**Who needs it**
- A firm that rents robot cells to machine shops. Its grippers change hands every few weeks, are often re-fingered, and are greased when somebody remembers.

**What it is**
- A pneumatic three-jaw centric gripper with a through bore, size 160 (a round body, nominally 160 mm across).

**Targets**
- 10 mm stroke per jaw; all jaws move together.
- 3,300 N total grip at 6 bar, on fingers up to 30 mm long.
- Holds a 17 kg workpiece by friction.
- Takes 2,500 N pressing along the axis onto the three jaws.
- Fingers up to 80 mm long at 6 bar, gripping outside or inside.
- Opens or closes in 0.15 s.
- Passes 28 mm bar through the middle.
- At most 85 mm from mounting face to finger face, 260 mm circle over the air fittings, 4.0 kg.

**Must fit**
- Adapter: three M10 cap screws (ISO 4762), two opposed 6 mm pins up to 8 mm long, all on a 144 mm circle.
- Fingers: two M8 screws per jaw, 25 mm apart, with a 10 mm cross tenon midway.
- Air: two G1/8 side ports (ISO 228) for 6 mm tube, and two M5 ports in the mounting face. 6 bar, 8 at most. The cell has the 5/2 valve and check valves that hold pressure if the supply fails.
- The user's M8 proximity switches, 1.5 mm range, settable to within 1 mm of either end of stroke.

**Use and service**
- Dust and stray chips, no flood coolant, 5 to 60 °C.
- Any spare fits any unit without matching.
- Greased with fingers on; seals changed within an hour with hand tools.

**Business**
- 400 a year; factory cost at most €700.
- The maker is a mid-sized automation firm with sheet-metal, machining, grinding, printing and assembly departments, and suppliers of castings, forgings, mouldings, heat treatment, coatings and catalogue parts.

## Design

**What the jaws must withstand**

The grip is 3,300 N in all, so 1,100 N a jaw. With a friction coefficient of 0.1 it holds 330 N, against 17 × 9.81 = 167 N of workpiece: a factor of 1.98.

Long fingers are the harder case. Gripping from inside uses the piston's stronger side, about 1,310 N a jaw. At the end of an 80 mm finger, whose foot stands 12.3 mm above the underside of the guide's lips, that is 1,310 × 0.092 = 121 Nm tipping each jaw. This moment sizes the guides.

**One ring piston around the bore**

Three small radial cylinders would each need 1,100 / 0.6 = 1,830 mm², a 48 mm bore before friction. Stacked under 26 mm deep jaw guides and on an 8 mm base, they reach 82 mm before any cylinder wall, and they still need a linkage to keep the jaws together. The limit is 85 mm.

One ring piston on the axis leaves the middle free and moves all three jaws through one wedge. A fixed tube, 35.85 mm outside and 32 mm inside, lines the bore.

**Why the hooks lean 35 degrees**

The wedge carries three slanted T-hooks that pull and push the jaws. Closing area is π/4 × (100² − 51.7²) = 5,755 mm², so 3,453 N at 6 bar. With friction of 0.1 at hook and guide, the grip is 3,453 × (cot 40.7° − 0.1) = 3,670 N. Seals and finger moment take more, which leaves 3,300 N as the rating.

- At 45 degrees the same sum gives 2,480 N, too little.
- At 25 degrees the piston stroke grows from 14.3 to 21.4 mm. Those 7.1 mm count twice, in the cylinder and in the room for the hooks, and the height becomes 91 mm.
- A 90 mm cylinder at 35 degrees gives 2,720 N.

So the cylinder is 100 mm and the piston stroke 14.3 mm, for 10.0 mm at the jaw before the hook's play. Opening uses 6,845 mm² and is a fifth stronger.

**Two bearings for a wedge that gets pushed sideways**

When one jaw meets the part first, it takes the whole force and pushes the wedge aside. The wedge's head therefore has three lands, 12.6 mm long, in a 52 mm bore cut in line with the cylinder. A split acetal ring on the piston is the second bearing, 35 mm lower. The piston's rim and the stem touch only their seals. I estimate 8 MPa on the ring in this case. It is the cheap part that wears.

**Guides meant to take any jaw**

Each jaw has a 32 mm foot under two housing lips 9.5 mm thick. The neck, 17.9 mm in an 18 mm slot, guides sideways. After hard anodising about 0.06 mm of play is left, so jaws need no matching if the tolerances of slot and jaw stay within it. The price is rock: over 34 mm of guide it gives about 0.06 × 92 / 34 = 0.16 mm at the end of an 80 mm finger.

The lips have a 1.3 mm root radius. From radius 74 mm outward they stand 0.2 mm clear, so that a tipped jaw does not bear on their free ends. The floor is relieved by 0.3 mm there, because it is only a thin shelf over the switch bracket's seat. I estimate the lips good for 125 Nm a jaw in endurance, still to be tested.

Under 2,500 N along the axis each jaw presses 833 N onto about 800 mm² of floor, 1 MPa.

**A light body without tooling**

The housing weighs about 1.9 kg in aluminium; in steel it would be 5.2 kg, over the limit alone. It is 7075-T6, for the lips. A casting would need tooling spread over 400 units a year, and every working face would be machined anyway. The €700 aim therefore points to bar: the housing is turned and milled, hard anodised, and its cylinder honed.

Eight pockets, 35 mm deep, surround the cylinder. They remove about 3,390 mm² × 35 mm × 2.81 g/cm³ = 0.33 kg. The piece weights add up to about 3.8 kg against a nominal 3.56 kg; without the pockets that sum would pass 4.0 kg. Between them and the cylinder's mouth 6.4 mm of wall is left, at 0.8 × 50.6 / 6.4 = 6.3 MPa under 8 bar.

Base plate, cover, tube and piston are turned from 6061-T6 and anodised. Wedge and jaws are 42CrMo4 at 30 HRC, nitrided 0.2 mm deep. With no quench to distort them, the slanted hooks and slots can be milled to size, and only the stem and the jaws' open guide faces are ground. That saves the dearest grinding.

**Air in, and nothing sticking out**

A straight fitting of some 25 mm and a 30 mm hose bend would reach radius 134 mm from the port face at 79. Elbows end within 114 mm, and their hoses leave along the body's side. The lower port opens and the upper one closes. Each has a 3 mm drilling toward the cylinder (the upper one's meets a 4 mm riser in the dividing wall) and a branch to an M5 port in the base, plugged on delivery. Opening at 140 mm/s moves 6,845 × 140 = 958,000 mm³/s; through 7.07 mm² that is 136 m/s, well below the speed of sound.

Quad rings seal piston, stem and tube; O-rings seal the joints that lie still, and copper washers the plugs and fittings. The rings are NBR in catalogue sizes; screws, dowels, nipples and fittings are catalogue parts too.

**Switches set from the jaw's end**

The M8 switch slides up an open slot from below until its rim meets a ledge, and a bracket clamps it. A steel cam under the jaw passes 0.95 mm above it. Two opposed screws, both reached from the jaw's outer end, move the cam 7 mm each way and lock it. The lead leaves through the same slot in the base plate.

**Assembly and the hour on the bench**

1. Lay the stem seal in the housing. Slide in the jaws, complete with plugs, nipples and cams, and leave them 14 mm out from closed.
2. Lower the wedge. Its tapered hooks drop into the jaws' slots and draw the jaws in as it is pushed on.
3. Push the piston in from below, onto its dowel, and fit six M4 screws. Pass the tube through.
4. Fit dowels, O-rings and base plate with six M5 screws, then the plugs.
5. Fit the top cover, brackets and elbows.

Piston seal and guide ring come out from below, with the jaws in place. For grease, a flush nipple in each jaw's end feeds hook, underside and neck with the fingers on. The jaws must stand at mid-stroke.

**Check against the brief**

- Stroke: missed by 0.1 mm. 14.3 × tan 35° = 10.01 mm a jaw, less 0.1 / cos 35° = 0.12 mm of hook play, is 9.89 mm. The piston stroke must grow to 14.5 mm.
- Grip 3,300 N: to be tested; 3,670 N before seals and finger moment.
- 17 kg: factor 1.98 at friction 0.1, if the grip test confirms 3,300 N.
- 2,500 N axial: met on its own, about 1 MPa on the guide floor, where 7075-T6 yields at about 500; together with full grip on long fingers, to be tested.
- 80 mm fingers at 6 bar: to be tested; 121 Nm against an estimated 125.
- 0.15 s: to be tested, with the check valves fitted; 0.10 s at 140 mm/s.
- Bar of 28 mm: met, 32 mm clear.
- Height: met as drawn, 76.9 mm. Circle: met with the elbows, 228 mm; with check valves in their place, to be worked out. Mass: met as drawn, 3.56 kg nominal, about 3.8 kg by the sum of the pieces; with thicker lips, wipers and valves, still to be added up.
- Adapter and air interfaces: met, with three 11 mm holes for the M10 screws and two 6 H7 pin holes, 8 mm deep, on a 144 mm circle, two G1/8 ports and two M5. Switches: they fit, but switching is to be tested, with a 0.95 mm gap in a 1.5 mm range and a target only 5 mm long. Finger interface: met with a plain tenon, by two M8 threads 25 mm apart and a 10 mm groove midway. The grease plug under it is headless and sits 0.3 mm below the groove's floor; a domed one would stand 2.2 mm up in a groove 3.4 mm deep. The cam can be set to 0.5 mm from either end.
- Spares without matching: not shown yet. The fits leave 0.06 mm in the guides and 0.03 mm at the base plate's dowels; tolerances of size and position that stay inside this have to be worked out.
- Greasing with fingers on: met, at mid-stroke. One-hour reseal: to be tested.
- 5 to 60 °C: met by the seals, as NBR bears about −30 to 100 °C, and by the guides: from 20 down to 5 °C the 52 mm bore closes on the steel wedge by only 0.009 mm of its 0.06. Grease and elbows must be picked for the same range. Dust and chips: missed, since the jaw slots have no wipers. Wiping and regreasing between rentals must make up for it. Renters forget both, so each slot's mouth needs a wiper, and the cam's channel, open at the jaw's end, must be closed too, or chips get past. The wiper's room inside the rim, over the thin floor, has to be worked out and its drag on the jaw tested.
- €700: not costed, which must be done before release. Bar stock, catalogue seals, nitriding without a quench and unmatched jaws serve it; valves and wipers add to the bill.

Two hazards stay open. At 8 bar the inside-grip moment reaches 161 Nm with 80 mm fingers; by the same sum they should end at about 60 mm. A renter may fit 80 mm all the same and break a lip, so the lips must be thickened until that holds with margin; 8.1 mm of height is free, but each millimetre of lip and jaw neck adds about 0.06 kg, and the 0.2 kg left must also cover valves and wipers, so the thickness has to be worked out together with them. And no spring backs up the grip, so a hose torn off between check valve and gripper drops the part. Pilot-operated check valves with a hand vent must replace the elbows, right in the side ports; their reach within the 260 mm circle has to be worked out. An adapter that feeds the M5 ports must hold such valves itself.

Thicker lips, valves, wipers, a closed cam channel and the longer piston stroke are not in the model that follows. Next, with all five and the tests above holding up its release:

1. Pick the valves, then cut a hose with a part gripped.
2. Redraw lips and jaw necks, with the longer piston stroke, then cycle them at 8 bar.
3. Close the cam's channel, then try wipers among chips.

design.py (build123d, millimetres) builds the pieces and their assembly, and ends with product, the parts list, where each made piece names the folder of its shop programs. Its other words: bodies: what moves as one, the first standing still; joins: how the copies of a body hold; joints: a tree, each at 0 in the pose drawn; after: joints that move first; holds_by: the pair that keeps a setting, or hand, or load; flexible: thin and springy; stops: copies that meet at the end of a range; loops: pins that close a linkage; order: each copy with the way it comes from, and how far; show: about six seconds of the product at work; comes_out: pulls right out; along: threaded on before the wire is fixed; part_of: the larger machine; carries: the load of its use; yearly: how many are made in a year; spec: the ratings, loads, sizes and flows of such a product; aside: pushed off its place meanwhile; drives: what moves each axis; tools: tool points with their payload. Part 1 of 2:

FILE: design.py
"""Pneumatic three-jaw centric gripper with through bore, size 160.

A ring piston lifts a wedge, whose three slanted T-hooks spread the base jaws.
Jaw 1 lies along +x. Sizes of a piece are measured from its own underside.
"""
from math import cos, pi, radians, sin, sqrt, tan

from build123d import *


# Layout
BODY_D = 160
BORE_D = 32
JAW_ANGLES = (0, 120, 240)
FLANK_ANGLES = (60, 180, 300)
JAW_STROKE = 10
JAW_OUT = 4
WEDGE_ANGLE = 35  # from the axis
RATIO = tan(radians(WEDGE_ANGLE))
PISTON_STROKE = round(JAW_STROKE / RATIO, 1)
LIFT = JAW_OUT / RATIO
GUIDE_PLAY = 0.1  # 0.03 a side is left after hard anodising, so that any jaw or wedge runs in any housing
PILOT_PLAY = 0.2  # 0.12 is left after hard anodising
LEAD = 0.5  # lead-in chamfers
EDGE = 0.4  # broken edges
SMALL_LEAD, THREAD_LEAD = 0.3, 0.2
REAM_STOCK, REAM_ROOM = 0.2, 0.6  # the drill is so much thinner and deeper
PITCH = {3: 0.5, 4: 0.7, 5: 0.8, 8: 1.25}
CORE = {3: 2.5, 4: 3.3, 5: 4.2, 8: 6.8}
CLEAR = {4: 4.5, 5: 5.5, 10: 11}
DRILL_POINT, JIG_POINT = 140, 118

# Seals: AS568 quad rings slide on tracks that are polished to Ra 0.2 after coating; O-rings lie still
QUAD_CORD, QUAD_DEPTH, QUAD_WIDTH = 2.62, 2.25, 3.2
PISTON_SEAL_D, STEM_SEAL_D, TUBE_SEAL_D = 94.92, 52.07, 36.17
RING_CORD, RING_DEPTH, RING_WIDTH = 1.5, 1.15, 2.1
FACE_RING_D, FACE_CORD, FACE_DEPTH, FACE_WIDTH = 104, 2, 1.5, 2.7
PORT_RING_D = 6
FACE_GROOVE_R = FACE_RING_D / 2 + FACE_CORD
SEAL_LEAD, SEAL_LEAD_L = 0.6, 1.2  # cones that a seal slides over

# Housing
HOUSING_H = 66
RIM_CHAMFER = 0.7
BEVEL_R, BEVEL_DROP = 58, 30
CYLINDER_D = 100
MOUTH_D, MOUTH_L = CYLINDER_D + 2 * SEAL_LEAD, 4.2  # the piston's seal passes feed A untouched as it is fitted
GUIDE_D = 52  # one bore, in line with the cylinder, holds the stem's seal and guides the wedge's head
WALL_TOP = 35  # top of the dividing wall
STEM_SEAL_Z = 32.1
LOBE_W, LOBE_R, LOBE_CORNER = 26, 40, 5  # room for the hooks
SLOT_Z, NECK_W, FOOT_W, FOOT_H = 40, 18, 32, 16.5
FOOT_ROOM = 0.2  # beside the foot: only the neck guides sideways
LIP_ROOT = 1.3  # radius under the T-slot's lips, which carry the fingers' moment; the jaw's chamfer clears it
LIP_RELIEF, LIP_RELIEF_R = 0.2, 74  # from here outward the lips stand clear, so that a tilted jaw doesn't bear on their free ends
FLOOR_RELIEF = 0.3  # the floor stands clear there too, where it is only a thin shelf over the bracket's seat
MOUNT_R, NOTCH_W, NOTCH_Z = 72, 19, 32.5  # for ISO 4762 M10 cap screws
HOLLOW_R, HOLLOW_W, HOLLOW_DEPTH = 66.5, 19, 35  # pockets that save weight
HOLLOW_LONG, HOLLOW_SHORT = (22, 42), (22, 30)  # degrees from a jaw to their end centres
LONG_HOLLOWS = ((240, -1), (240, 1))  # jaw and side
SHORT_HOLLOWS = ((0, 1), (120, -1))
ROUND_HOLLOW_D, ROUND_HOLLOW_OFF = 18, 10  # degrees to each side of a pin hole; the rib between is the hole's floor

# Air: two ISO 228 G1/8 side ports; each has a branch to an M5 port in the base
PORT_THREAD, PORT_PITCH, PORT_CORE = 9.728, 0.907, 8.8
PORT_FACE_R, PORT_FACE_D = 79, 16
PORT_TAP, PORT_DRILL = 11, 12.5  # the tap's lead leaves the 8.5 of full thread of ISO 1179-1
PORTS = {"A": (45, 11), "B": (75, 23)}  # angle and height; A opens, B closes
FEED_D, FEED_START_R, BRANCH_D, BRANCH_R = 3, 74, 4, 61
FEED_ENDS = {"A": (CYLINDER_D / 2, 2.3), "B": (44, 34.4)}  # radius and height; B comes down through the dividing wall
PORT_RING_SEAT_D = PORT_RING_D + 2 * RING_CORD

# Base plate
BASE_T = 8
SPIGOT_H, SPIGOT_BORE = 1.5, 92
BASE_SCREW_R, BASE_SCREW_L, BASE_SCREWS = 60, 14, 6
BASE_SINK_D, BASE_SINK = 9.5, 5.3
DOWEL_D, DOWEL_L, DOWEL_R, DOWEL_ANGLES = 6, 12, 70, (128, 352)
DOWEL_IN_BASE, DOWEL_PLAY, DOWEL_PRESS = 4.5, 0.03, 0.02  # loose in the plate, tight in the housing
PIN_HOLE_ANGLES = (150, 330)  # 6 H7 on the mounting circle; the adapter's pins stop on the housing, 8 deep
ROUND_HOLLOW_ANGLES = [angle + side * ROUND_HOLLOW_OFF for angle in PIN_HOLE_ANGLES for side in (-1, 1)]
TUBE_SEAT_Z, TUBE_RING_Z = 2, 5
PLUG_SINK, BLANK_D, BLANK_H, BLANK_L = 3, 9, 1.5, 6  # M5 blanking screws in the bottom ports
PLUG_WASHER, PORT_WASHER, WASHER_T = (5.5, 8), (10, 13.5), 1  # DIN 7603 A sealing washers

# Top cover and centre tube
COVER_D, COVER_T, COVER_PROUD, COVER_FLAT_R, COVER_CHAMFER = 82, 5, 1.5, 39.5, 1.2
COVER_SCREW_R, COVER_SCREW_L, COVER_SINK_D = 32, 14, 11.4
CHANNEL_W, CHANNEL_R, CHANNEL_CORNER = 20, 20.5, 3.5  # over the jaws' noses
RECESS_Z = HOUSING_H + COVER_PROUD - COVER_T
TUBE_D, TUBE_PLAY, TUBE_END_PLAY, TUBE_ROOM = 36, 0.15, 0.2, 0.3
TUBE_L = BASE_T + HOUSING_H - TUBE_SEAT_Z - TUBE_END_PLAY

# Piston
PISTON_H, PISTON_ROOM = 15, 0.6  # only its guide ring and its seal touch the cylinder
CYLINDER_DEPTH = PISTON_H + PISTON_STROKE
STOP_D, STOP_LOW, STOP_HIGH = 64, 2.7, 0.5  # rings that meet base plate and dividing wall, and let the air reach the faces
BAND_GROOVE_W, BAND_W, BAND_T, BAND_SPLIT = 5.6, 5.5, 1.5, 3  # the guide ring bears 8 MPa when one jaw takes the whole force
BAND_D = CYLINDER_D - GUIDE_PLAY - 2 * BAND_T
RIM_LAND = 1
BAND_Z = STOP_LOW + RIM_LAND + BAND_GROOVE_W / 2
PISTON_SEAL_Z = PISTON_H - STOP_HIGH - RIM_LAND - QUAD_WIDTH / 2
HEAD_ROOM_D, HEAD_ROOM, STEM_SEAT_Z, HUB_RING_Z, HUB_RING_D = 56, 4.3, 8.5, 11.5, 51
PISTON_BORE = 36.6
PISTON_SCREW_R, PISTON_SCREW_L, PISTON_SCREWS = 22, 12, 6
PISTON_PIN_D, PISTON_PIN_L, PISTON_PIN_DEPTH, PISTON_PIN_HOLE, PISTON_PIN_ANGLE = 3, 8, 4.5, 3.2, 30  # clocks the piston on the stem

# Wedge and jaws are cut to size from 42CrMo4 at 30 HRC, then nitrided 0.2 deep to 600 HV and blackened, without a quench
# Wedge
STEM_D = 51.7  # the stem touches only its seal
LAND_D = GUIDE_D - GUIDE_PLAY  # three lands on the head, between the arms, run in the housing
STEM_SEAT_D = STEM_D + GUIDE_PLAY
STEM_L, HEAD_H, HEAD_D = 26.8, 12.6, 79
WEDGE_H = STEM_L + HEAD_H
RELIEF_W, RELIEF_DEPTH = 1.3, 0.4
TUBE_SEAL_Z = 19
HOOK_R = 27.6  # the hook's inner face, at the top of the head
HOOK_W, HOOK_T, WEB_W, WEB_L, HOOK_ROOT = 20, 5, 10, 5, 5
HOOK_L = HEAD_H / cos(radians(WEDGE_ANGLE))
HOOK_LEAD, HOOK_LEAD_L = 1, 3  # hook and web taper at their lower end, and so find the jaw's slot
HOOK_PLAY, HOOK_ROOM = 0.1, 0.2

# Base jaw; x runs outward from its nose
JAW_L = 60
JAW_NOSE_R = BODY_D / 2 - JAW_L  # closed, the jaw is flush with the rim
JAW_H, STEP_Z, GROOVE_Z = 28.8, 25.7, 25.4
NECK_X = 6  # the neck stands back from the nose, so that the hook drops straight into its slot
JAW_PARK = 14  # from closed: here, or up to 0.5 further in or out, the slot's mouth lies under the hook
NOSE_LEAD = 1  # on the upright edges of foot and neck
PAD_L, GROOVE_W, FINGER_PITCH, FINGER_THREAD = 15, 10, 25, 12  # a finger takes two M8 screws and a 10 mm tenon
PAD_X = JAW_L - 2 * PAD_L - GROOVE_W
GROOVE_X = JAW_L - PAD_L - GROOVE_W / 2
FINGER_X = (GROOVE_X - FINGER_PITCH / 2, GROOVE_X + FINGER_PITCH / 2)
FOOT_CHAMFER = 1.2
UNDERCUT, UNDERCUT_Z = 0.2, 19  # grinding relief at the root of the neck, which also spreads the grease
JAW_HOOK_X = HOOK_R - JAW_NOSE_R
JAW_HOOK_Z = STEM_SEAT_Z + WEDGE_H - SLOT_Z

# Grease: a flush nipple in the jaw's end feeds hook, underside and neck; it is filled at mid-stroke
NIPPLE_D, NIPPLE_L, NIPPLE_Y, NIPPLE_Z, NIPPLE_PRESS = 5, 6, 7.5, 12.5, 0.04
NIPPLE_DRILL, GREASE_MAIN_D, GREASE_MAIN_L = 24, 3, 51.5  # the main way, in two steps, from the nipple through to the hook's slot
GREASE_WAY_D, GREASE_WAY_Z = 2.5, 18.6  # the branches, and the height of the one across the neck
GREASE_D, GREASE_DEPTH = 4, 8  # the mouth of the upright branch

PLUG_L, PLUG_PRESS = 4.5, 0.03  # headless, and pressed in past its seat's lead-in, so that a plain tenon fits over it

# Switch bracket: with the housing it clamps an M8 proximity switch under the jaw
SWITCH_R, SWITCH_SLOT_W = 75, 8.2
LEDGE_T, WINDOW_D = 0.7, 6.5  # the switch's rim stops on a ledge, about 1 under the cam
BRACKET_W, BRACKET_H, BRACKET_T, BRACKET_CORNER, BRACKET_Z = 29, 11.5, 10.5, 1, 29.8
SEAT_W, SEAT_H, SEAT_CORNER = 29.5, 15.5, 3.3
CLAMP_D, CLAMP_DEPTH = 8, 3.5
BRACKET_PITCH, BRACKET_SCREW_L, BRACKET_SINK_D, BRACKET_SINK = 18, 14, 8, 4.4

# Trip cam: a flat steel target in a channel under the jaw, drawn set for mid-stroke. The trip screw draws it in and
# the lock screw pushes it out; tightened against each other from the jaw's end, they clamp it
TRIP_W, TRIP_H, TRIP_L, TRIP_CORNER = 14, 10, 20, 3.3  # the channel
TRIP_Y, TRIP_Z, TRIP_THREAD, TRIP_SCREW_L = -2.5, 6.2, 6, 22
LOCK_Y, LOCK_SCREW_L = 3.5, 20
TIP_ROOM_L, TIP_ROOM_W, TIP_ROOM_H = 13, 7, 9  # the thread runs through into this pocket
TRIP_X = JAW_L - TRIP_L
TIP_ROOM_X = TRIP_X - TRIP_THREAD - TIP_ROOM_L / 2
CAM_L, CAM_WALL, CAM_FOOT, CAM_HOLE, CAM_CORNER = 5, 3.5, 2.2, 4.2, 3.5
CAM_ROOM, CAM_Z = 0.1, 0.2  # to the channel's flanks and roof; over the jaw's underside
CAM_W, CAM_H = TRIP_W - 2 * CAM_ROOM, TRIP_H - CAM_ROOM - CAM_Z
CAM_X = SWITCH_R - JAW_NOSE_R - JAW_STROKE / 2 - CAM_L / 2
CAM_AHEAD = 0.5  # at its furthest settings, the cam's edge reaches the switch so far before the jaw is open, or closed
CAM_TRAVEL = (JAW_STROKE + CAM_L) / 2 - CAM_AHEAD  # each way
TRIP_OUT = TRIP_SCREW_L - (CAM_X + CAM_WALL - TRIP_X) + 0.5  # until each screw is off its thread
LOCK_OUT = CAM_X + CAM_WALL - TRIP_X + 0.5

# Push-in elbow, G1/8 to 6 mm tube; z runs outward from the port's face
STUD_L, STUD_AF, STUD_HEX, STUD_BORE = 5.5, 13, 8, 4.2
ELBOW_Z, ELBOW_D, SOCKET_D, SOCKET_START, SOCKET_END = 26.5, 10.6, 12.4, 7.5, 19
COLLAR_D, COLLAR_L, RELEASE_D, RELEASE_GAP, RELEASE_T, HOSE_D = 11, 1.5, 11.5, 0.9, 1.6, 6
SLEEVE_D, SLEEVE_L, COLLET_D = 8, 6, 7  # where the elbow's parts sit in each other
SWIVEL_RING_D, SWIVEL_CORD, SWIVEL_RING_Z = 6.4, 1, 11
HOSE_SEAL_D, HOSE_SEAL_CORD, HOSE_SEAL_ROOM = 5.6, 1.5, 1.3  # behind the collar
ELBOW_SWIVEL = {"A": 46, "B": -6}  # degrees above the level

# Label, blank
LABEL_L, LABEL_W, LABEL_T, LABEL_R = 31, 13, 0.2, 49.6

# Ratings at 6 bar
BAR, MOST_BAR = 6, 8
CLOSING_N = BAR / 10 * pi / 4 * (CYLINDER_D**2 - STEM_D**2)  # on the piston; opening is a fifth stronger
GRIP_N = 3300  # all three jaws, after friction, on fingers up to 30 long
AXIAL_N, PAYLOAD_KG, PISTON_SPEED = 2500, 17, 140

UP = (Align.CENTER, Align.CENTER, Align.MIN)
DOWN = (Align.CENTER, Align.CENTER, Align.MAX)
OUTWARD = (Align.MIN, Align.CENTER)


def polar(r, angle, z=0):
    return (r * cos(radians(angle)), r * sin(radians(angle)), z)


def radial(angle, r, z):
    """A plane that looks outward at this angle, with its y upward."""
    return Plane(polar(r, angle, z), x_dir=polar(1, angle + 90), z_dir=polar(1, angle))


def under(r, angle, z=0):
    """A plane that looks downward."""
    return Plane(polar(r, angle, z), z_dir=(0, 0, -1))


def slant(x, z):
    """The section across a hook: x is square to its working faces, z runs up along them."""
    lean = radians(WEDGE_ANGLE)
    return Plane((x, 0, z), x_dir=(cos(lean), 0, sin(lean)), z_dir=(-sin(lean), 0, cos(lean)))


def along_jaw(x, y, z):
    """A place on a jaw whose z looks outward."""
    return Plane((x, y, z), x_dir=(0, 1, 0), z_dir=(1, 0, 0)).location


def groove(r, depth, z, width):
    """Four corners of a seal groove in a profile; a negative width runs downward."""
    return [(r, z - width / 2), (r + depth, z - width / 2), (r + depth, z + width / 2), (r, z + width / 2)]


def turned(profile):
    """The body of revolution of a list of (radius, height)."""
    with BuildPart() as body:
        with BuildSketch(Plane.XZ):
            Polygon(*profile, align=None)
        revolve(axis=Axis.Z)
    return body.part


def point_length(d, point=DRILL_POINT):
    return d / 2 / tan(radians(point / 2))


def drill_depth(size, thread):
    return thread + 2.5 * PITCH[size]


def hole(d, depth, lead=0, core=None, core_depth=None, point=DRILL_POINT):
    """What a drill, and a tap or reamer after it, takes away below z = 0."""
    core, core_depth = core or d, core_depth or depth
    profile = [(0, 0), (d / 2 + lead, 0), (d / 2, -lead), (d / 2, -depth), (core / 2, -depth), (core / 2, -core_depth),
               (0, -core_depth - point_length(core, point))]
    return turned(list(dict.fromkeys(profile)))


def tapped(size, thread):
    return hole(size, thread, THREAD_LEAD, CORE[size], drill_depth(size, thread))


def reamed(d, depth, play=0):
    return hole(d + play, depth, SMALL_LEAD, d - REAM_STOCK, depth + REAM_ROOM)


def feed(port):
    """Start, direction and length of the slanted drilling from a side port toward the cylinder."""
    (angle, z), (end_r, end_z) = PORTS[port], FEED_ENDS[port]
    start = Vector(polar(FEED_START_R, angle, z))
    run = Vector(polar(end_r, angle, end_z)) - start
    return start, run.normalized(), run.length + FEED_D / 3


def branch_depth(port):
    """How far the drilling from the base goes up to meet the feed."""
    (_, z), (end_r, end_z) = PORTS[port], FEED_ENDS[port]
    return round(z + (end_z - z) * (FEED_START_R - BRANCH_R) / (FEED_START_R - end_r), 1)


RISER_R, RISER_DEPTH = FEED_ENDS["B"][0], FEED_ENDS["B"][1] - CYLINDER_DEPTH + BRANCH_D / 2
BASE_THREAD = BASE_SCREW_L - (BASE_T - BASE_SINK) + 1.7
COVER_THREAD = COVER_SCREW_L - COVER_T + 2
BRACKET_THREAD = BRACKET_SCREW_L - (BRACKET_T - BRACKET_SINK) + 1.6
PISTON_THREAD = PISTON_SCREW_L - (STEM_SEAT_Z - HEAD_ROOM) + 1.7
DOWEL_DEPTH, BASE_DOWEL_DEPTH = DOWEL_L - DOWEL_IN_BASE, DOWEL_IN_BASE + 0.5
UPRIGHT_WAY_L = GROOVE_Z - GREASE_DEPTH - NIPPLE_Z
CROSS_WAYS = [  # mouth, direction and depth
    ((GROOVE_X, FOOT_W / 2, NIPPLE_Z), (0, -1, 0), FOOT_W / 2 + 1),  # from the foot's flank, across the main way, to the upright one
    ((GROOVE_X, -NECK_W / 2, GREASE_WAY_Z), (0, 1, 0), NECK_W + 1),  # to both flanks of the neck
]


def make_housing():
    rim, mouth, cylinder, guide = BODY_D / 2, MOUTH_D / 2, CYLINDER_D / 2, GUIDE_D / 2
    with BuildPart() as housing:
        # Turned body: cylinder, dividing wall with the stem's seal, the wedge's guide, cover recess
        with BuildSketch(Plane.XZ):
            Polygon((mouth + SMALL_LEAD, 0), (rim - EDGE, 0), (rim, EDGE),
                    (rim, HOUSING_H - RIM_CHAMFER), (rim - RIM_CHAMFER, HOUSING_H),
                    (COVER_D / 2 + SMALL_LEAD, HOUSING_H), (COVER_D / 2, HOUSING_H - SMALL_LEAD), (COVER_D / 2, RECESS_Z),
                    (guide + LEAD, RECESS_Z), (guide, RECESS_Z - LEAD),
                    *groove(guide, QUAD_DEPTH - (GUIDE_D - STEM_D) / 2, STEM_SEAL_Z, -QUAD_WIDTH), (guide, CYLINDER_DEPTH),
                    (cylinder, CYLINDER_DEPTH), (cylinder, MOUTH_L + SEAL_LEAD_L), (mouth, MOUTH_L), (mouth, SMALL_LEAD), align=None)
        revolve(axis=Axis.Z)

        for angle in FLANK_ANGLES:  # bevels
            with BuildSketch(Plane.XZ.rotated((0, 0, angle))):
                Polygon((BEVEL_R, HOUSING_H), (2 * rim - BEVEL_R, HOUSING_H - 2 * BEVEL_DROP),
                        (2 * rim - BEVEL_R, HOUSING_H), align=None)
            extrude(amount=rim, both=True, mode=Mode.SUBTRACT)

        for angle in JAW_ANGLES:  # T-slots
            with BuildSketch(radial(angle, 0, SLOT_Z)):
                top, neck, foot = HOUSING_H - SLOT_Z, NECK_W / 2, FOOT_W / 2 + FOOT_ROOM
                Polygon((0, 0), (foot, 0), (foot, FOOT_H), (neck, FOOT_H), (neck, top - LEAD), (neck + LEAD, top),
                        (0, top), align=None)
                fillet(vertices().group_by(Axis.X)[-1].sort_by(Axis.Y)[-1], LIP_ROOT)
                mirror(about=Plane.YZ)
            extrude(amount=rim, mode=Mode.SUBTRACT)
            with BuildSketch(radial(angle, LIP_RELIEF_R, SLOT_Z - FLOOR_RELIEF)):  # relief at the ends of lips and floor
                RectangleRounded(2 * foot, FLOOR_RELIEF + FOOT_H + LIP_RELIEF, LIP_ROOT, align=(Align.CENTER, Align.MIN))
            extrude(amount=rim - LIP_RELIEF_R, mode=Mode.SUBTRACT)
        with PolarLocations(0, 3):
            add(slot_mouth(), mode=Mode.SUBTRACT)

        with BuildSketch(Plane.XY.offset(WALL_TOP)):  # room for the hooks
            with PolarLocations(0, 3):
                RectangleRounded(LOBE_R, LOBE_W, LOBE_CORNER, align=OUTWARD)
        extrude(amount=HOUSING_H - WALL_TOP, mode=Mode.SUBTRACT)

        with BuildSketch(Plane.XY.offset(NOTCH_Z)):  # notches for the heads of the mounting screws
            with PolarLocations(MOUNT_R + NOTCH_W / 2, 3, FLANK_ANGLES[0]):
                SlotCenterToCenter(NOTCH_W, NOTCH_W)
        extrude(amount=HOUSING_H, mode=Mode.SUBTRACT)
        walls = faces(Select.LAST).filter_by(lambda face: abs(face.bounding_box().min.Z - NOTCH_Z) < 0.01)
        chamfer(walls.edges().filter_by(Axis.Z, reverse=True).filter_by(lambda edge: edge.center().Z > NOTCH_Z + 1), EDGE)
        with Locations(*[polar(MOUNT_R, angle, NOTCH_Z) for angle in FLANK_ANGLES]):
            add(hole(CLEAR[10], NOTCH_Z + 1, SMALL_LEAD), mode=Mode.SUBTRACT)
        with Locations(*[polar(COVER_SCREW_R, angle, RECESS_Z) for angle in FLANK_ANGLES]):
            add(tapped(5, COVER_THREAD), mode=Mode.SUBTRACT)

        with BuildSketch():  # pockets round the cylinder
            for (near, far), places in ((HOLLOW_LONG, LONG_HOLLOWS), (HOLLOW_SHORT, SHORT_HOLLOWS)):
                for angle, side in places:
                    with BuildLine(mode=Mode.PRIVATE):
                        spine = CenterArc((0, 0), HOLLOW_R, angle + min(side * near, side * far), far - near)
                    SlotArc(spine, HOLLOW_W)
            with Locations(*[polar(HOLLOW_R, angle) for angle in ROUND_HOLLOW_ANGLES]):
                Circle(ROUND_HOLLOW_D / 2)
        extrude(amount=HOLLOW_DEPTH, mode=Mode.SUBTRACT)
        with Locations(*[under(BASE_SCREW_R, k * 360 / BASE_SCREWS) for k in range(BASE_SCREWS)]):
            add(tapped(5, BASE_THREAD), mode=Mode.SUBTRACT)
        with Locations(*[under(DOWEL_R, angle) for angle in DOWEL_ANGLES]):
            add(reamed(DOWEL_D, DOWEL_DEPTH, -DOWEL_PRESS), mode=Mode.SUBTRACT)

        add(switch_slots(SLOT_Z - LEDGE_T), mode=Mode.SUBTRACT)
        with BuildSketch(Plane.XY.offset(SLOT_Z)):  # windows in the ledges that stop the switches
            with PolarLocations(SWITCH_R, 3):
                Circle(WINDOW_D / 2)
                Rectangle(SWITCH_SLOT_W, SWITCH_SLOT_W, align=OUTWARD)
        extrude(amount=-LEDGE_T, mode=Mode.SUBTRACT)
        for angle in JAW_ANGLES:  # seats of the switch brackets
            seat = radial(angle, SWITCH_R, BRACKET_Z)
            with BuildSketch(seat):
                RectangleRounded(SEAT_W, SEAT_H, SEAT_CORNER)
            extrude(amount=BRACKET_T, mode=Mode.SUBTRACT)
            with Locations(seat), GridLocations(BRACKET_PITCH, 0, 2, 1):
                add(tapped(4, BRACKET_THREAD), mode=Mode.SUBTRACT)

        for port, (angle, z) in PORTS.items():  # air ports, feeds and branches
            with Locations(radial(angle, PORT_FACE_R, z)):
                Cylinder(PORT_FACE_D / 2, 2, align=UP, mode=Mode.SUBTRACT)
                add(hole(PORT_THREAD, PORT_TAP, THREAD_LEAD, PORT_CORE, PORT_DRILL), mode=Mode.SUBTRACT)
            start, way, length = feed(port)
            with Locations(Plane(start, z_dir=way)):
                Cylinder(FEED_D / 2, length, align=UP, mode=Mode.SUBTRACT)
            with Locations(under(BRANCH_R, angle)):
                Cylinder(PORT_RING_SEAT_D / 2, RING_DEPTH, align=DOWN, mode=Mode.SUBTRACT)
                add(hole(BRANCH_D, branch_depth(port)), mode=Mode.SUBTRACT)
        with Locations(under(RISER_R, PORTS["B"][0], CYLINDER_DEPTH)):  # from the cylinder's end up to feed B
            add(hole(BRANCH_D, RISER_DEPTH), mode=Mode.SUBTRACT)
    return housing.part


def rim_x(y):
    """How far out the round wall lies, that far beside a jaw's axis."""
    return sqrt((BODY_D / 2) ** 2 - y**2)


def slot_mouth():
    """The lead-in round the mouth of a T-slot."""
    rim, neck, foot, roof = BODY_D / 2, NECK_W / 2, FOOT_W / 2 + FOOT_ROOM, SLOT_Z + FOOT_H
    with BuildPart() as mouth:
        add(turned([(rim - LEAD, SLOT_Z), (rim + LEAD, SLOT_Z - 2 * LEAD), (rim + LEAD, roof + 2 * LEAD), (rim - LEAD, roof)]))
        with BuildSketch():
            Rectangle(BODY_D, 2 * foot, align=OUTWARD)
        extrude(amount=HOUSING_H, mode=Mode.INTERSECT)
        for half, low, high in ((foot, SLOT_Z, roof), (neck, roof, HOUSING_H)):
            with BuildSketch(Plane.XY.offset(low)):
                x = rim_x(half)
                Polygon((x - LEAD, -half), (x + LEAD, -half - 2 * LEAD), (x + LEAD, half + 2 * LEAD), (x - LEAD, half), align=None)
            extrude(amount=high - low)
    return mouth.part


def switch_slots(height):
    """Upright slots, open to the rim, for M8 proximity switches and their leads."""
    with BuildPart() as slots:
        with BuildSketch():
            with PolarLocations(SWITCH_R + SWITCH_SLOT_W / 2, 3):
                SlotCenterToCenter(SWITCH_SLOT_W, SWITCH_SLOT_W)
        extrude(amount=height)
    return slots.part


def make_base_plate():
    rim, spigot, tube, bore = BODY_D / 2, (MOUTH_D - PILOT_PLAY) / 2, TUBE_D / 2, BORE_D / 2
    top = BASE_T + SPIGOT_H
    with BuildPart() as plate:
        with BuildSketch(Plane.XZ):
            Polygon((bore + LEAD, 0), (rim - LEAD, 0), (rim, LEAD), (rim, BASE_T - EDGE), (rim - EDGE, BASE_T),
                    (spigot, BASE_T), (spigot, top - SMALL_LEAD), (spigot - SMALL_LEAD, top), (SPIGOT_BORE / 2, top),
                    (SPIGOT_BORE / 2, BASE_T), (tube + LEAD, BASE_T), (tube, BASE_T - LEAD),
                    *groove(tube, RING_DEPTH, TUBE_RING_Z, -RING_WIDTH),
                    (tube, TUBE_SEAT_Z), (bore, TUBE_SEAT_Z), (bore, LEAD), align=None)
        revolve(axis=Axis.Z)
        with BuildSketch(Plane.XY.offset(BASE_T)):  # groove of the face seal
            Circle(FACE_GROOVE_R)
            Circle(FACE_GROOVE_R - FACE_WIDTH, mode=Mode.SUBTRACT)
        extrude(amount=-FACE_DEPTH, mode=Mode.SUBTRACT)
        add(switch_slots(BASE_T), mode=Mode.SUBTRACT)
        with Locations(*[under(MOUNT_R, angle) for angle in FLANK_ANGLES]):
            add(hole(CLEAR[10], top, SMALL_LEAD), mode=Mode.SUBTRACT)
        with Locations(*[under(BASE_SCREW_R, k * 360 / BASE_SCREWS) for k in range(BASE_SCREWS)]):
            CounterBoreHole(CLEAR[5] / 2, BASE_SINK_D / 2, BASE_SINK)
        with Locations(*[under(MOUNT_R, angle) for angle in PIN_HOLE_ANGLES]):
            add(hole(DOWEL_D, top, SMALL_LEAD), mode=Mode.SUBTRACT)
        with Locations(*[under(BRANCH_R, angle) for angle, _ in PORTS.values()]):
            CounterBoreHole(5 / 2, BASE_SINK_D / 2, PLUG_SINK)
        with Locations(*[polar(DOWEL_R, angle, BASE_T) for angle in DOWEL_ANGLES]):
            add(reamed(DOWEL_D, BASE_DOWEL_DEPTH, DOWEL_PLAY), mode=Mode.SUBTRACT)
    return plate.part


def make_top_cover():
    rim, tube, bore = (COVER_D - PILOT_PLAY) / 2, TUBE_D / 2, BORE_D / 2
    sunk = COVER_T - COVER_PROUD
    with BuildPart() as cover:
        with BuildSketch(Plane.XZ):
            Polygon((tube + SMALL_LEAD, 0), (rim - LEAD, 0), (rim, LEAD), (rim, COVER_T - SMALL_LEAD), (rim - SMALL_LEAD, COVER_T),
                    (bore + COVER_CHAMFER, COVER_T), (bore, COVER_T - COVER_CHAMFER), (bore, sunk), (tube, sunk),
                    (tube, SMALL_LEAD), align=None)
        revolve(axis=Axis.Z)
        with BuildSketch():  # flats in front of the jaws' pads
            with PolarLocations(COVER_FLAT_R, 3):
                Rectangle(COVER_T, FOOT_W, align=OUTWARD)
        extrude(amount=COVER_T, mode=Mode.SUBTRACT)
        with BuildSketch():  # channels over the jaws' noses
            with PolarLocations(CHANNEL_R, 3):
                RectangleRounded(rim, CHANNEL_W, CHANNEL_CORNER, align=OUTWARD)
        extrude(amount=sunk, mode=Mode.SUBTRACT)
        with Locations(*[polar(COVER_SCREW_R, angle, COVER_T) for angle in FLANK_ANGLES]):
            CounterSinkHole(CLEAR[5] / 2, COVER_SINK_D / 2, counter_sink_angle=90)
    return cover.part


def make_centre_tube():
    outer, bore = (TUBE_D - TUBE_PLAY) / 2, BORE_D / 2
    with BuildPart() as tube:
        with BuildSketch(Plane.XZ):
            Polygon((bore, 0), (outer - SEAL_LEAD, 0), (outer, SEAL_LEAD_L), (outer, TUBE_L - SEAL_LEAD_L),
                    (outer - SEAL_LEAD, TUBE_L), (bore, TUBE_L), align=None)
        revolve(axis=Axis.Z)
    return tube.part


def make_piston():
    rim, stop, seat, bore = (CYLINDER_D - PISTON_ROOM) / 2, STOP_D / 2, STEM_SEAT_D / 2, PISTON_BORE / 2
    top = PISTON_H - STOP_HIGH
    with BuildPart() as piston:
        with BuildSketch(Plane.XZ):
            Polygon((HEAD_ROOM_D / 2, 0), (stop, 0), (stop, STOP_LOW), (rim - SMALL_LEAD, STOP_LOW), (rim, STOP_LOW + SMALL_LEAD),
                    *groove(rim, BAND_D / 2 - rim, BAND_Z, BAND_GROOVE_W),
                    *groove(rim, PISTON_ROOM / 2 - QUAD_DEPTH, PISTON_SEAL_Z, QUAD_WIDTH),
                    (rim, top - SMALL_LEAD), (rim - SMALL_LEAD, top), (stop, top), (stop, PISTON_H),
                    (seat + LEAD, PISTON_H), (seat, PISTON_H - LEAD),
                    *groove(seat, RING_DEPTH - GUIDE_PLAY / 2, HUB_RING_Z, -RING_WIDTH),
                    (seat, STEM_SEAT_Z), (bore, STEM_SEAT_Z), (bore, HEAD_ROOM), (HEAD_ROOM_D / 2, HEAD_ROOM), align=None)
        revolve(axis=Axis.Z)
        with PolarLocations(PISTON_SCREW_R, PISTON_SCREWS):
            Hole(CLEAR[4] / 2)
        with Locations(polar(PISTON_SCREW_R, PISTON_PIN_ANGLE, STEM_SEAT_Z)):
            add(hole(PISTON_PIN_HOLE, STEM_SEAT_Z, LEAD), mode=Mode.SUBTRACT)
    return piston.part


def hook_taper(half):
    """Start and end of the lead-in on a flank of hook or web: how far down the hook, and how far beside its middle."""
    return [(HOOK_L - HOOK_LEAD_L, half), (HOOK_L + HOOK_LEAD_L, half - 2 * HOOK_LEAD)]


def make_wedge():
    stem, bore, head = STEM_D / 2, (TUBE_D + TUBE_ROOM) / 2, HEAD_D / 2
    with BuildPart() as wedge:
        with BuildSketch(Plane.XZ):
            Polygon((bore + LEAD, 0), (stem - SEAL_LEAD, 0), (stem, SEAL_LEAD_L),
                    *groove(stem, -RELIEF_DEPTH, STEM_L - RELIEF_W / 2, RELIEF_W)[:3],
                    (head - LEAD, STEM_L), (head, STEM_L + LEAD), (head, WEDGE_H), (bore + LEAD, WEDGE_H), (bore, WEDGE_H - LEAD),
                    *groove(bore, QUAD_DEPTH - (TUBE_ROOM + TUBE_PLAY) / 2, TUBE_SEAL_Z, -QUAD_WIDTH),
                    (bore, LEAD), align=None)
        revolve(axis=Axis.Z)
        with BuildSketch(Plane.XY.offset(STEM_L)):  # the head is cut away to the guide lands, between three arms
            Circle(HEAD_D)
            Circle(LAND_D / 2, mode=Mode.SUBTRACT)
            with PolarLocations(0, 3):
                Rectangle(HEAD_D, HOOK_W, align=OUTWARD, mode=Mode.SUBTRACT)
            fillet([v for v in vertices() if abs(Vector(v).length - LAND_D / 2) < 0.01], HOOK_ROOT)
        extrude(amount=HEAD_H, mode=Mode.SUBTRACT)
        chamfer(faces().sort_by(Axis.Z)[-1].outer_wire().edges(), SMALL_LEAD)
        for angle in JAW_ANGLES:  # each arm becomes a slanted T
            section = Rot(0, 0, angle) * slant(HOOK_R, WEDGE_H).location
            with BuildSketch(section):
                with Locations((HOOK_T, 0)):
                    Rectangle(HEAD_H, FOOT_W, align=OUTWARD)
                with Locations((-WEB_L, (WEB_W + HOOK_W) / 2), (-WEB_L, -(WEB_W + HOOK_W) / 2)):
                    Rectangle(WEB_L, HOOK_W, align=OUTWARD)
            extrude(amount=2 * HEAD_H, both=True, mode=Mode.SUBTRACT)
            for half, depth in ((HOOK_W / 2, HOOK_T), (WEB_W / 2, -WEB_L)):  # lead-ins
                with BuildSketch(section * Rot(0, 90, 0)):
                    start, end = hook_taper(half)
                    Polygon(start, end, (end[0], half), align=None)
                    mirror(about=Plane.XZ)
                extrude(amount=depth, dir=Plane(section).x_dir, mode=Mode.SUBTRACT)
        with Locations(*[under(PISTON_SCREW_R, k * 360 / PISTON_SCREWS) for k in range(PISTON_SCREWS)]):
            add(tapped(4, PISTON_THREAD), mode=Mode.SUBTRACT)
        with Locations(under(PISTON_SCREW_R, PISTON_PIN_ANGLE)):
            add(reamed(PISTON_PIN_D, PISTON_PIN_DEPTH, -DOWEL_PRESS), mode=Mode.SUBTRACT)
    return wedge.part


def make_base_jaw():
    neck, foot, shoulder = (NECK_W - GUIDE_PLAY) / 2, FOOT_W / 2, FOOT_H - GUIDE_PLAY
    with BuildPart() as jaw:
        with BuildSketch(Plane.YZ):
            Polygon((0, 0), (foot - LEAD, 0), (foot, LEAD), (foot, shoulder - FOOT_CHAMFER), (foot - FOOT_CHAMFER, shoulder),
                    (neck - UNDERCUT, shoulder), (neck - UNDERCUT, UNDERCUT_Z), (neck, UNDERCUT_Z), (neck, JAW_H),
                    (0, JAW_H), align=None)
            mirror(about=Plane.YZ)
        extrude(amount=JAW_L)
        with BuildSketch(Plane.XZ):  # the nose with its lead-ins, the step under the cover, and the cross groove between the pads
            Polygon((0, shoulder - LEAD), (LEAD, shoulder), (NECK_X, shoulder), (NECK_X, STEP_Z - LEAD), (NECK_X + LEAD, STEP_Z),
                    (PAD_X, STEP_Z), (PAD_X, JAW_H), (0, JAW_H), align=None)
            with Locations((GROOVE_X, GROOVE_Z)):
                Rectangle(GROOVE_W, JAW_H, align=(Align.CENTER, Align.MIN))
        extrude(amount=foot, both=True, mode=Mode.SUBTRACT)
        chamfer(faces().filter_by(Plane.XY).group_by(Axis.Z)[-1].edges(), EDGE)
        for x, half, low in ((0, foot, 0), (NECK_X, neck, shoulder)):  # lead-ins of foot and neck
            with BuildSketch(Plane.XY.offset(low)):
                Polygon((x, half - NOSE_LEAD), (x + NOSE_LEAD, half), (x, half), align=None)
                mirror(about=Plane.XZ)
            extrude(amount=JAW_H, dir=(0, 0, 1), mode=Mode.SUBTRACT)

        with BuildSketch(slant(JAW_HOOK_X, JAW_HOOK_Z)):  # slanted T-slot for the wedge's hook
            with Locations((-HOOK_PLAY / 2, 0)):
                Rectangle(HOOK_T + HOOK_PLAY, HOOK_W + 2 * HOOK_ROOM, align=OUTWARD)
            Rectangle(2 * WEB_L, WEB_W + 2 * HOOK_ROOM)
            with Locations((HOOK_ROOM - WEB_L, 0)):
                Rectangle(HEAD_H, 2 * FOOT_W, align=(Align.MAX, Align.CENTER))
        extrude(amount=JAW_H, both=True, mode=Mode.SUBTRACT)

        with Locations(*[(x, 0, JAW_H) for x in FINGER_X]):
            add(tapped(8, FINGER_THREAD), mode=Mode.SUBTRACT)

        with Locations(along_jaw(JAW_L, NIPPLE_Y, NIPPLE_Z)):  # the nipple's seat, and the main grease way to the hook
            add(hole(NIPPLE_D, NIPPLE_L, SMALL_LEAD, NIPPLE_D - REAM_STOCK, NIPPLE_DRILL), mode=Mode.SUBTRACT)
            add(hole(GREASE_MAIN_D, GREASE_MAIN_L), mode=Mode.SUBTRACT)
        with Locations((GROOVE_X, 0, GROOVE_Z)):  # the plug's seat
            add(reamed(GREASE_D, GREASE_DEPTH), mode=Mode.SUBTRACT)
        with Locations((GROOVE_X, 0, GROOVE_Z - GREASE_DEPTH)):  # the upright way under it
            add(hole(GREASE_WAY_D, UPRIGHT_WAY_L), mode=Mode.SUBTRACT)
        with Locations(Plane((TIP_ROOM_X, NIPPLE_Y, 0), z_dir=(0, 0, -1))):  # from the underside up to the main way
            add(hole(GREASE_WAY_D, NIPPLE_Z), mode=Mode.SUBTRACT)
        for at, way, depth in CROSS_WAYS:
            with Locations(Plane(at, z_dir=-Vector(way))):
                add(hole(GREASE_WAY_D, depth, point=JIG_POINT), mode=Mode.SUBTRACT)

        with BuildSketch(Plane.YZ.offset(TRIP_X)):  # channel of the trip cam; thread and pocket of its screw
            RectangleRounded(TRIP_W, 2 * TRIP_H, TRIP_CORNER)
        extrude(amount=TRIP_L, mode=Mode.SUBTRACT)
        with BuildSketch():
            with Locations((TIP_ROOM_X, TRIP_Y)):
                SlotOverall(TIP_ROOM_L, TIP_ROOM_W)
        extrude(amount=TIP_ROOM_H, mode=Mode.SUBTRACT)
        with Locations(along_jaw(TRIP_X, TRIP_Y, TRIP_Z)):
            add(hole(4, TRIP_THREAD + 2, THREAD_LEAD), mode=Mode.SUBTRACT)
    return jaw.part


def make_grease_plug():
    shank = (GREASE_D + PLUG_PRESS) / 2
    return turned([(0, -PLUG_L), (shank - SMALL_LEAD, -PLUG_L), (shank, LEAD - PLUG_L), (shank, -LEAD),
                   (shank - SMALL_LEAD, 0), (0, 0)])


def make_switch_bracket():
    with BuildPart() as bracket:
        with BuildSketch():
            RectangleRounded(BRACKET_W, BRACKET_H, BRACKET_CORNER)
        extrude(amount=BRACKET_T)
        chamfer(edges().group_by(Axis.Z)[-1], EDGE)
        with Locations((0, 0, CLAMP_DEPTH - CLAMP_D / 2)):
            Cylinder(CLAMP_D / 2, BRACKET_W, rotation=(90, 0, 0), mode=Mode.SUBTRACT)
        with Locations((0, 0, BRACKET_T)), GridLocations(BRACKET_PITCH, 0, 2, 1):
            CounterBoreHole(CLEAR[4] / 2, BRACKET_SINK_D / 2, BRACKET_SINK)
    return bracket.part


def make_trip_cam():
    with BuildPart() as cam:
        with BuildSketch(Plane.YZ):
            Rectangle(CAM_W, CAM_H, align=(Align.CENTER, Align.MIN))
            fillet(vertices().group_by(Axis.Y)[-1], CAM_CORNER)
        extrude(amount=CAM_L)
        with BuildSketch(Plane.XY.offset(CAM_FOOT)):  # room for the trip screw's head, over the target
            with Locations((CAM_WALL, 0)):
                Rectangle(CAM_L, TRIP_W, align=OUTWARD)
        extrude(amount=CAM_H, mode=Mode.SUBTRACT)
        for y, d in ((TRIP_Y, CAM_HOLE), (LOCK_Y, 3)):
            with Locations(along_jaw(CAM_WALL, y, TRIP_Z - CAM_Z)):
                add(hole(d, CAM_L), mode=Mode.SUBTRACT)
    return cam.part


# Bought parts

def hex_socket(across_flats, z, depth):
    with BuildPart() as socket:
        with BuildSketch(Plane.XY.offset(z)):
            RegularPolygon(across_flats / 2, 6, major_radius=False)
        extrude(amount=-depth)
    return socket.part


def shank_profile(d, length):
    return [(0, -length), (0.38 * d, -length), (d / 2, 0.12 * d - length)]


def make_cap_screw(d, length):
    head, key = {4: (7, 3), 5: (8.5, 4)}[d]
    with BuildPart() as screw:
        add(turned([*shank_profile(d, length), (d / 2, 0), (head / 2, 0), (head / 2, 0.9 * d), (head / 2 - 0.1 * d, d), (0, d)]))
        add(hex_socket(key, d, 0.55 * d), mode=Mode.SUBTRACT)
    return screw.part


def make_set_screw(d, length):
    with BuildPart() as screw:
        add(turned([*shank_profile(d, length), (d / 2, 0), (0, 0)]))
        add(hex_socket(d / 2, 0, 2 * d / 3), mode=Mode.SUBTRACT)
    return screw.part


def make_cover_screw():
    with BuildPart() as screw:
        add(turned([*shank_profile(5, COVER_SCREW_L), (2.5, -3.1), (5, -0.6), (5, 0), (0, 0)]))
        add(hex_socket(3, 0, 2.2), mode=Mode.SUBTRACT)
    return screw.part


def make_port_plug():
    with BuildPart() as plug:
        add(turned([*shank_profile(5, BLANK_L), (2.5, 0), (BLANK_D / 2, 0), (BLANK_D / 2, BLANK_H), (0, BLANK_H)]))
        add(hex_socket(3, BLANK_H, 2), mode=Mode.SUBTRACT)
    return plug.part


def make_sealing_washer(bore, outside):
    with BuildPart() as washer:
        Cylinder(outside / 2, WASHER_T, align=UP)
        Hole(bore / 2)
    return washer.part


def make_dowel(d, length):
    with BuildPart() as dowel:
        Cylinder(d / 2, length, align=UP)
        chamfer(edges().filter_by(GeomType.CIRCLE), d / 10)
    return dowel.part


def make_grease_nipple():
    with BuildPart() as nipple:
        Cylinder((NIPPLE_D + NIPPLE_PRESS) / 2, NIPPLE_L, align=DOWN)
        chamfer(edges().filter_by(GeomType.CIRCLE).sort_by(Axis.Z)[0], SMALL_LEAD)
        Cone(0.8, 2, 1, align=DOWN, mode=Mode.SUBTRACT)  # the funnel, shut by its ball
        with Locations((0, 0, -1.6)):
            Sphere(1.1)
    return nipple.part


def make_guide_ring():
    with BuildPart() as ring:
        with BuildSketch():
            Circle(BAND_D / 2 + BAND_T)
            Circle(BAND_D / 2, mode=Mode.SUBTRACT)
            Rectangle(CYLINDER_D, BAND_SPLIT, align=OUTWARD, mode=Mode.SUBTRACT)
        extrude(amount=BAND_W / 2, both=True)
    return ring.part


def make_o_ring(bore, cord):
    with BuildPart() as ring:
        Torus((bore + cord) / 2, cord / 2)
    return ring.part


def make_quad_ring(bore):
    lobe = QUAD_CORD / 5
    with BuildPart() as ring:
        with BuildSketch(Plane.XZ):
            with Locations(((bore + QUAD_CORD) / 2, 0)):
                Rectangle(QUAD_CORD - lobe, QUAD_CORD - lobe)
                with GridLocations(QUAD_CORD - 2 * lobe, QUAD_CORD - 2 * lobe, 2, 2):
                    Circle(lobe)
        revolve(axis=Axis.Z)
    return ring.part


def make_elbow_stud():
    with BuildPart() as stud:
        with BuildSketch(Plane.XY.offset(WASHER_T)):
            RegularPolygon(STUD_AF / 2, 6, major_radius=False)
        extrude(amount=STUD_HEX - WASHER_T)
        Cylinder(PORT_THREAD / 2, 2 * STUD_L)
        Cylinder(SLEEVE_D / 2, STUD_HEX + SLEEVE_L, align=UP)
        add(turned(groove(SWIVEL_RING_D / 2, SWIVEL_CORD, SWIVEL_RING_Z, 1.4 * SWIVEL_CORD)), mode=Mode.SUBTRACT)
        Hole(STUD_BORE / 2)
    return stud.part


def make_elbow_body():
    leg = Plane((0, 0, ELBOW_Z), x_dir=(0, 1, 0), z_dir=(1, 0, 0))
    with BuildPart() as body:
        with Locations((0, 0, STUD_HEX)):
            Cylinder(ELBOW_D / 2, ELBOW_Z + ELBOW_D / 2 - STUD_HEX, align=UP)
        fillet(edges().group_by(Axis.Z)[-1], ELBOW_D / 2 - 1)
        with Locations(leg):
            add(turned([(0, 0), (ELBOW_D / 2 - 0.4, 0), (ELBOW_D / 2 - 0.4, SOCKET_START - 0.5), (SOCKET_D / 2, SOCKET_START),
                        (SOCKET_D / 2, SOCKET_END - 3), (COLLAR_D / 2 + 0.3, SOCKET_END), (0, SOCKET_END)]))
            add(turned([(0, -1), (STUD_BORE / 2 - 0.1, -1), (STUD_BORE / 2 - 0.1, SOCKET_START), (HOSE_D / 2, SOCKET_START),
                        (HOSE_D / 2, SOCKET_END - SLEEVE_L), (SLEEVE_D / 2, SOCKET_END - SLEEVE_L), (SLEEVE_D / 2, SOCKET_END),
                        (0, SOCKET_END)]), mode=Mode.SUBTRACT)
            with Locations((0, 0, SOCKET_END - SLEEVE_L)):
                Cylinder(HOSE_SEAL_D / 2 + HOSE_SEAL_CORD + 0.3, HOSE_SEAL_ROOM, align=DOWN, mode=Mode.SUBTRACT)
        Cylinder(SLEEVE_D / 2, STUD_HEX + SLEEVE_L, align=UP, mode=Mode.SUBTRACT)
        Cylinder(STUD_BORE / 2, ELBOW_Z + STUD_BORE / 2, align=UP, mode=Mode.SUBTRACT)
    return body.part


def make_elbow_collar():
    with BuildPart() as collar:
        Cylinder(COLLAR_D / 2, COLLAR_L, align=UP)
        Cylinder(SLEEVE_D / 2, SLEEVE_L, align=DOWN)
        Hole(COLLET_D / 2)
    return collar.part


def make_release_ring():
    with BuildPart() as ring:
        with Locations((0, 0, RELEASE_GAP)):
            Cylinder(COLLET_D / 2, SLEEVE_L, align=DOWN)
            Cylinder(RELEASE_D / 2, RELEASE_T, align=UP)
        fillet(edges().group_by(Axis.Z)[-1], 0.6)
        Hole(HOSE_D / 2)
    return ring.part


def make_label():
    with BuildPart() as label:
        with BuildSketch():
            SlotOverall(LABEL_L, LABEL_W, rotation=90)
        extrude(amount=LABEL_T)
    return label.part


# Places in the product
TOP_Z = BASE_T + HOUSING_H
PISTON_Z = BASE_T + LIFT
WEDGE_Z = PISTON_Z + STEM_SEAT_Z
JAW_R = JAW_NOSE_R + JAW_OUT
JAW_Z = BASE_T + SLOT_Z + GUIDE_PLAY / 2
FLIP = Rot(180, 0, 0)


def port_place(port):
    angle, z = PORTS[port]
    return radial(angle, PORT_FACE_R, BASE_T + z).location


def elbow_place(port):
    return port_place(port) * Rot(0, 0, ELBOW_SWIVEL[port])

if __name__ == "__main__":
    jaw, plug, cam, bracket = make_base_jaw(), make_grease_plug(), make_trip_cam(), make_switch_bracket()
    stud, elbow, collar, release = make_elbow_stud(), make_elbow_body(), make_elbow_collar(), make_release_ring()
    cover_screw, base_screw = make_cover_screw(), make_cap_screw(5, BASE_SCREW_L)
    piston_screw, bracket_screw = make_cap_screw(4, PISTON_SCREW_L), make_cap_screw(4, BRACKET_SCREW_L)
    trip_screw, lock_screw = make_cap_screw(4, TRIP_SCREW_L), make_set_screw(3, LOCK_SCREW_L)
    dowel, nipple = make_dowel(DOWEL_D, DOWEL_L), make_grease_nipple()
    port_plug, port_ring = make_port_plug(), make_o_ring(PORT_RING_D, RING_CORD)
    plug_washer, elbow_washer = make_sealing_washer(*PLUG_WASHER), make_sealing_washer(*PORT_WASHER)
    swivel_ring, hose_seal = make_o_ring(SWIVEL_RING_D, SWIVEL_CORD), make_o_ring(HOSE_SEAL_D, HOSE_SEAL_CORD)

    jaws = [Rot(0, 0, angle) * Pos(JAW_R, 0, JAW_Z) for angle in JAW_ANGLES]
    seats = [radial(angle, SWITCH_R, BASE_T + BRACKET_Z).location for angle in JAW_ANGLES]
    ports, elbows = [port_place(port) for port in PORTS], [elbow_place(port) for port in PORTS]
    mouths = [place * Pos(SOCKET_END, 0, ELBOW_Z) * Rot(0, 90, 0) for place in elbows]
    branches = [Pos(polar(BRANCH_R, angle)) for angle, _ in PORTS.values()]

    assembly = Compound(children=[
        Pos(0, 0, BASE_T) * make_housing(),  # Housing-1
        Location() * make_base_plate(),  # Base plate-1
        Pos(0, 0, BASE_T + RECESS_Z) * make_top_cover(),  # Top cover-1
        Pos(0, 0, TUBE_SEAT_Z) * make_centre_tube(),  # Centre tube-1
        Pos(0, 0, PISTON_Z) * make_piston(),  # Piston-1
        Pos(0, 0, WEDGE_Z) * make_wedge(),  # Wedge-1
        *[place * jaw for place in jaws],  # Base jaw
        *[place * Pos(GROOVE_X, 0, GROOVE_Z - SMALL_LEAD) * plug for place in jaws],  # Grease plug
        *[place * along_jaw(JAW_L, NIPPLE_Y, NIPPLE_Z) * nipple for place in jaws],  # Grease nipple
        *[place * Pos(CAM_X, 0, CAM_Z) * cam for place in jaws],  # Trip cam
        *[place * along_jaw(CAM_X + CAM_WALL, TRIP_Y, TRIP_Z) * trip_screw for place in jaws],  # Trip screw
        *[place * along_jaw(TRIP_X + LOCK_SCREW_L, LOCK_Y, TRIP_Z) * lock_screw for place in jaws],  # Lock screw
        *[place * bracket for place in seats],  # Switch bracket
        *[place * Pos(side * BRACKET_PITCH / 2, 0, BRACKET_T - BRACKET_SINK) * bracket_screw for place in seats for side in (-1, 1)],  # Bracket screw
        *[Pos(polar(COVER_SCREW_R, angle, TOP_Z + COVER_PROUD - 0.1)) * cover_screw for angle in FLANK_ANGLES],  # Cover screw
        *[Pos(polar(BASE_SCREW_R, k * 360 / BASE_SCREWS, BASE_SINK)) * FLIP * base_screw for k in range(BASE_SCREWS)],  # Base screw
        *[Pos(polar(PISTON_SCREW_R, k * 360 / PISTON_SCREWS, PISTON_Z + HEAD_ROOM)) * FLIP * piston_screw for k in range(PISTON_SCREWS)],  # Piston screw
        *[Pos(polar(DOWEL_R, angle, BASE_T - DOWEL_IN_BASE)) * dowel for angle in DOWEL_ANGLES],  # Dowel
        Pos(polar(PISTON_SCREW_R, PISTON_PIN_ANGLE, WEDGE_Z + PISTON_PIN_DEPTH)) * FLIP * make_dowel(PISTON_PIN_D, PISTON_PIN_L),  # Piston dowel-1
        Pos(0, 0, PISTON_Z + BAND_Z) * make_guide_ring(),  # Guide ring-1
        Pos(0, 0, PISTON_Z + PISTON_SEAL_Z) * make_quad_ring(PISTON_SEAL_D),  # Piston seal-1
        Pos(0, 0, BASE_T + STEM_SEAL_Z) * make_quad_ring(STEM_SEAL_D),  # Stem seal-1
        Pos(0, 0, WEDGE_Z + TUBE_SEAL_Z) * make_quad_ring(TUBE_SEAL_D),  # Tube seal-1
        Pos(0, 0, PISTON_Z + HUB_RING_Z) * make_o_ring(HUB_RING_D, RING_CORD),  # Hub O-ring-1
        Pos(0, 0, TUBE_RING_Z) * make_o_ring(TUBE_D - 1, RING_CORD),  # Tube O-ring-1
        Pos(0, 0, BASE_T - FACE_DEPTH / 2) * make_o_ring(FACE_RING_D, FACE_CORD),  # Base O-ring-1
        *[place * Pos(0, 0, BASE_T + RING_DEPTH / 2) * port_ring for place in branches],  # Port O-ring
        *[place * Pos(0, 0, PLUG_SINK) * FLIP * plug_washer for place in branches],  # Plug sealing washer
        *[place * Pos(0, 0, PLUG_SINK - WASHER_T) * FLIP * port_plug for place in branches],  # Port plug
        *[place * elbow_washer for place in ports],  # Elbow sealing washer
        *[place * stud for place in ports],  # Elbow stud
        *[place * Pos(0, 0, SWIVEL_RING_Z) * swivel_ring for place in ports],  # Elbow O-ring
        *[place * elbow for place in elbows],  # Elbow body
        *[place * Pos(0, 0, -SLEEVE_L - HOSE_SEAL_ROOM / 2) * hose_seal for place in mouths],  # Hose seal
        *[place * collar for place in mouths],  # Elbow collar
        *[place * Pos(0, 0, COLLAR_L) * release for place in mouths],  # Release ring
        Rot(0, 0, FLANK_ANGLES[0]) * Pos(LABEL_R, 0, TOP_Z) * make_label(),  # Label-1
    ])


def copies(name, count):
    return [f"{name}-{k + 1}" for k in range(count)]


def jaw_set(k):
    return [f"{name}-{k}" for name in ("Base jaw", "Grease plug", "Grease nipple")]


def trip_set(k):
    return [f"{name}-{k}" for name in ("Trip cam", "Lock screw", "Trip screw")]


def elbow_set(k):
    return [f"{name}-{k}" for name in ("Elbow stud", "Elbow body", "Elbow collar", "Release ring")]


def hook_point(angle):
    """The middle of a hook's T."""
    return polar(HOOK_R + HOOK_T / 2 / cos(radians(WEDGE_ANGLE)) + RATIO * HEAD_H / 2, angle, WEDGE_Z + WEDGE_H - HEAD_H / 2)


def trip_point(angle, y):
    """The middle of a trip cam's wall, on the axis of the screw at y."""
    return tuple(Vector(JAW_R + CAM_X + CAM_WALL / 2, y, JAW_Z + TRIP_Z).rotate(Axis.Z, angle))


def turns(size, travel):
    """Degrees that a screw turns to go so far."""
    return 360 * travel / PITCH[size]


def hose_point(port):
    """Where the pushed-in hose ends, past the elbow's own seal."""
    return tuple((elbow_place(port) * Pos(SOCKET_START + 1, 0, ELBOW_Z)).position)


def cylinder_point(port):
    """Just inside the room that a port feeds."""
    z = {"A": STOP_LOW, "B": CYLINDER_DEPTH - STOP_LOW}[port]
    return polar(RISER_R, PORTS[port][0], BASE_T + z)


JAWS = list(enumerate(JAW_ANGLES, 1))
ELBOW = "push-in elbow fitting G1/8 for 6 mm tube, 10 bar"
ABOVE, BELOW = [0, 0, 1], [0, 0, -1]
PARK_OUT = JAW_PARK - JAW_OUT
PARK_LIFT = PARK_OUT / RATIO

product = {
    "name": "Pneumatic three-jaw centric gripper with through bore, size 160",
    "yearly": 400,
    "pieces": {
        "Housing": {"folder": "housing", "material": "aluminium 7075-T6", "finish": "#7a6950 anodised aluminium"},
        "Base plate": {"folder": "base_plate", "material": "aluminium 6061-T6", "finish": "#6d6355 anodised aluminium"},
        "Top cover": {"folder": "top_cover", "material": "aluminium 6061-T6", "finish": "#74685a anodised aluminium"},
        "Centre tube": {"folder": "centre_tube", "material": "aluminium 6061-T6", "finish": "#1b1b1d anodised aluminium"},
        "Piston": {"folder": "piston", "material": "aluminium 6061-T6", "finish": "#6d6355 anodised aluminium"},
        "Wedge": {"folder": "wedge", "material": "alloy steel 42CrMo4", "finish": "blackened steel"},
        "Base jaw": {"folder": "base_jaw", "material": "alloy steel 42CrMo4", "finish": "blackened steel"},
        "Grease plug": {"folder": "grease_plug", "material": "stainless steel 303", "finish": "stainless steel"},
        "Trip cam": {"folder": "trip_cam", "material": "mild steel S235", "finish": "blackened steel"},
        "Switch bracket": {"folder": "switch_bracket", "material": "aluminium 6061-T6", "finish": "#3c3e40 anodised aluminium"},
        "Trip screw": {"bought": f"ISO4762 M4x{TRIP_SCREW_L}"},
        "Lock screw": {"bought": f"ISO4026 M3x{LOCK_SCREW_L}"},
        "Grease nipple": {"bought": f"flush drive-in grease nipple with ball valve, {NIPPLE_D} x {NIPPLE_L}", "material": "steel", "finish": "zinc steel",
                          "grams": 0.6},
        "Bracket screw": {"bought": f"ISO4762 M4x{BRACKET_SCREW_L}"},
        "Cover screw": {"bought": f"ISO10642 M5x{COVER_SCREW_L}", "finish": "stainless steel"},
        "Base screw": {"bought": f"ISO4762 M5x{BASE_SCREW_L}"},
        "Piston screw": {"bought": f"ISO4762 M4x{PISTON_SCREW_L}"},
        "Dowel": {"bought": f"ISO2338 {DOWEL_D}x{DOWEL_L}"},
        "Piston dowel": {"bought": f"ISO2338 {PISTON_PIN_D}x{PISTON_PIN_L}"},
        "Guide ring": {"bought": f"split piston guide ring {CYLINDER_D} x {BAND_W} x {BAND_T}", "material": "acetal (POM)",
                       "finish": "white plastic", "grams": 3.6, "flexible": True},
        "Piston seal": {"bought": f"quad ring seal AS568-154 {PISTON_SEAL_D} x {QUAD_CORD} NBR", "material": "rubber NBR", "finish": "black rubber"},
        "Stem seal": {"bought": f"quad ring seal AS568-137 {STEM_SEAL_D} x {QUAD_CORD} NBR", "material": "rubber NBR", "finish": "black rubber"},
        "Tube seal": {"bought": f"quad ring seal AS568-127 {TUBE_SEAL_D} x {QUAD_CORD} NBR", "material": "rubber NBR", "finish": "black rubber"},
        "Hub O-ring": {"bought": f"ORING {HUB_RING_D}x{RING_CORD}", "material": "rubber NBR"},
        "Tube O-ring": {"bought": f"ORING {TUBE_D - 1}x{RING_CORD}", "material": "rubber NBR"},
        "Base O-ring": {"bought": f"ORING {FACE_RING_D}x{FACE_CORD}", "material": "rubber NBR"},
        "Port O-ring": {"bought": f"ORING {PORT_RING_D}x{RING_CORD}", "material": "rubber NBR"},
        "Port plug": {"bought": f"blanking screw M5 x {BLANK_L} with extra-low socket head", "material": "steel", "finish": "nickel", "grams": 1.5,
                      "threads": [{"male": True, "d": 5, "pitch": PITCH[5], "from": [0, 0, 0], "to": [0, 0, -BLANK_L]}]},
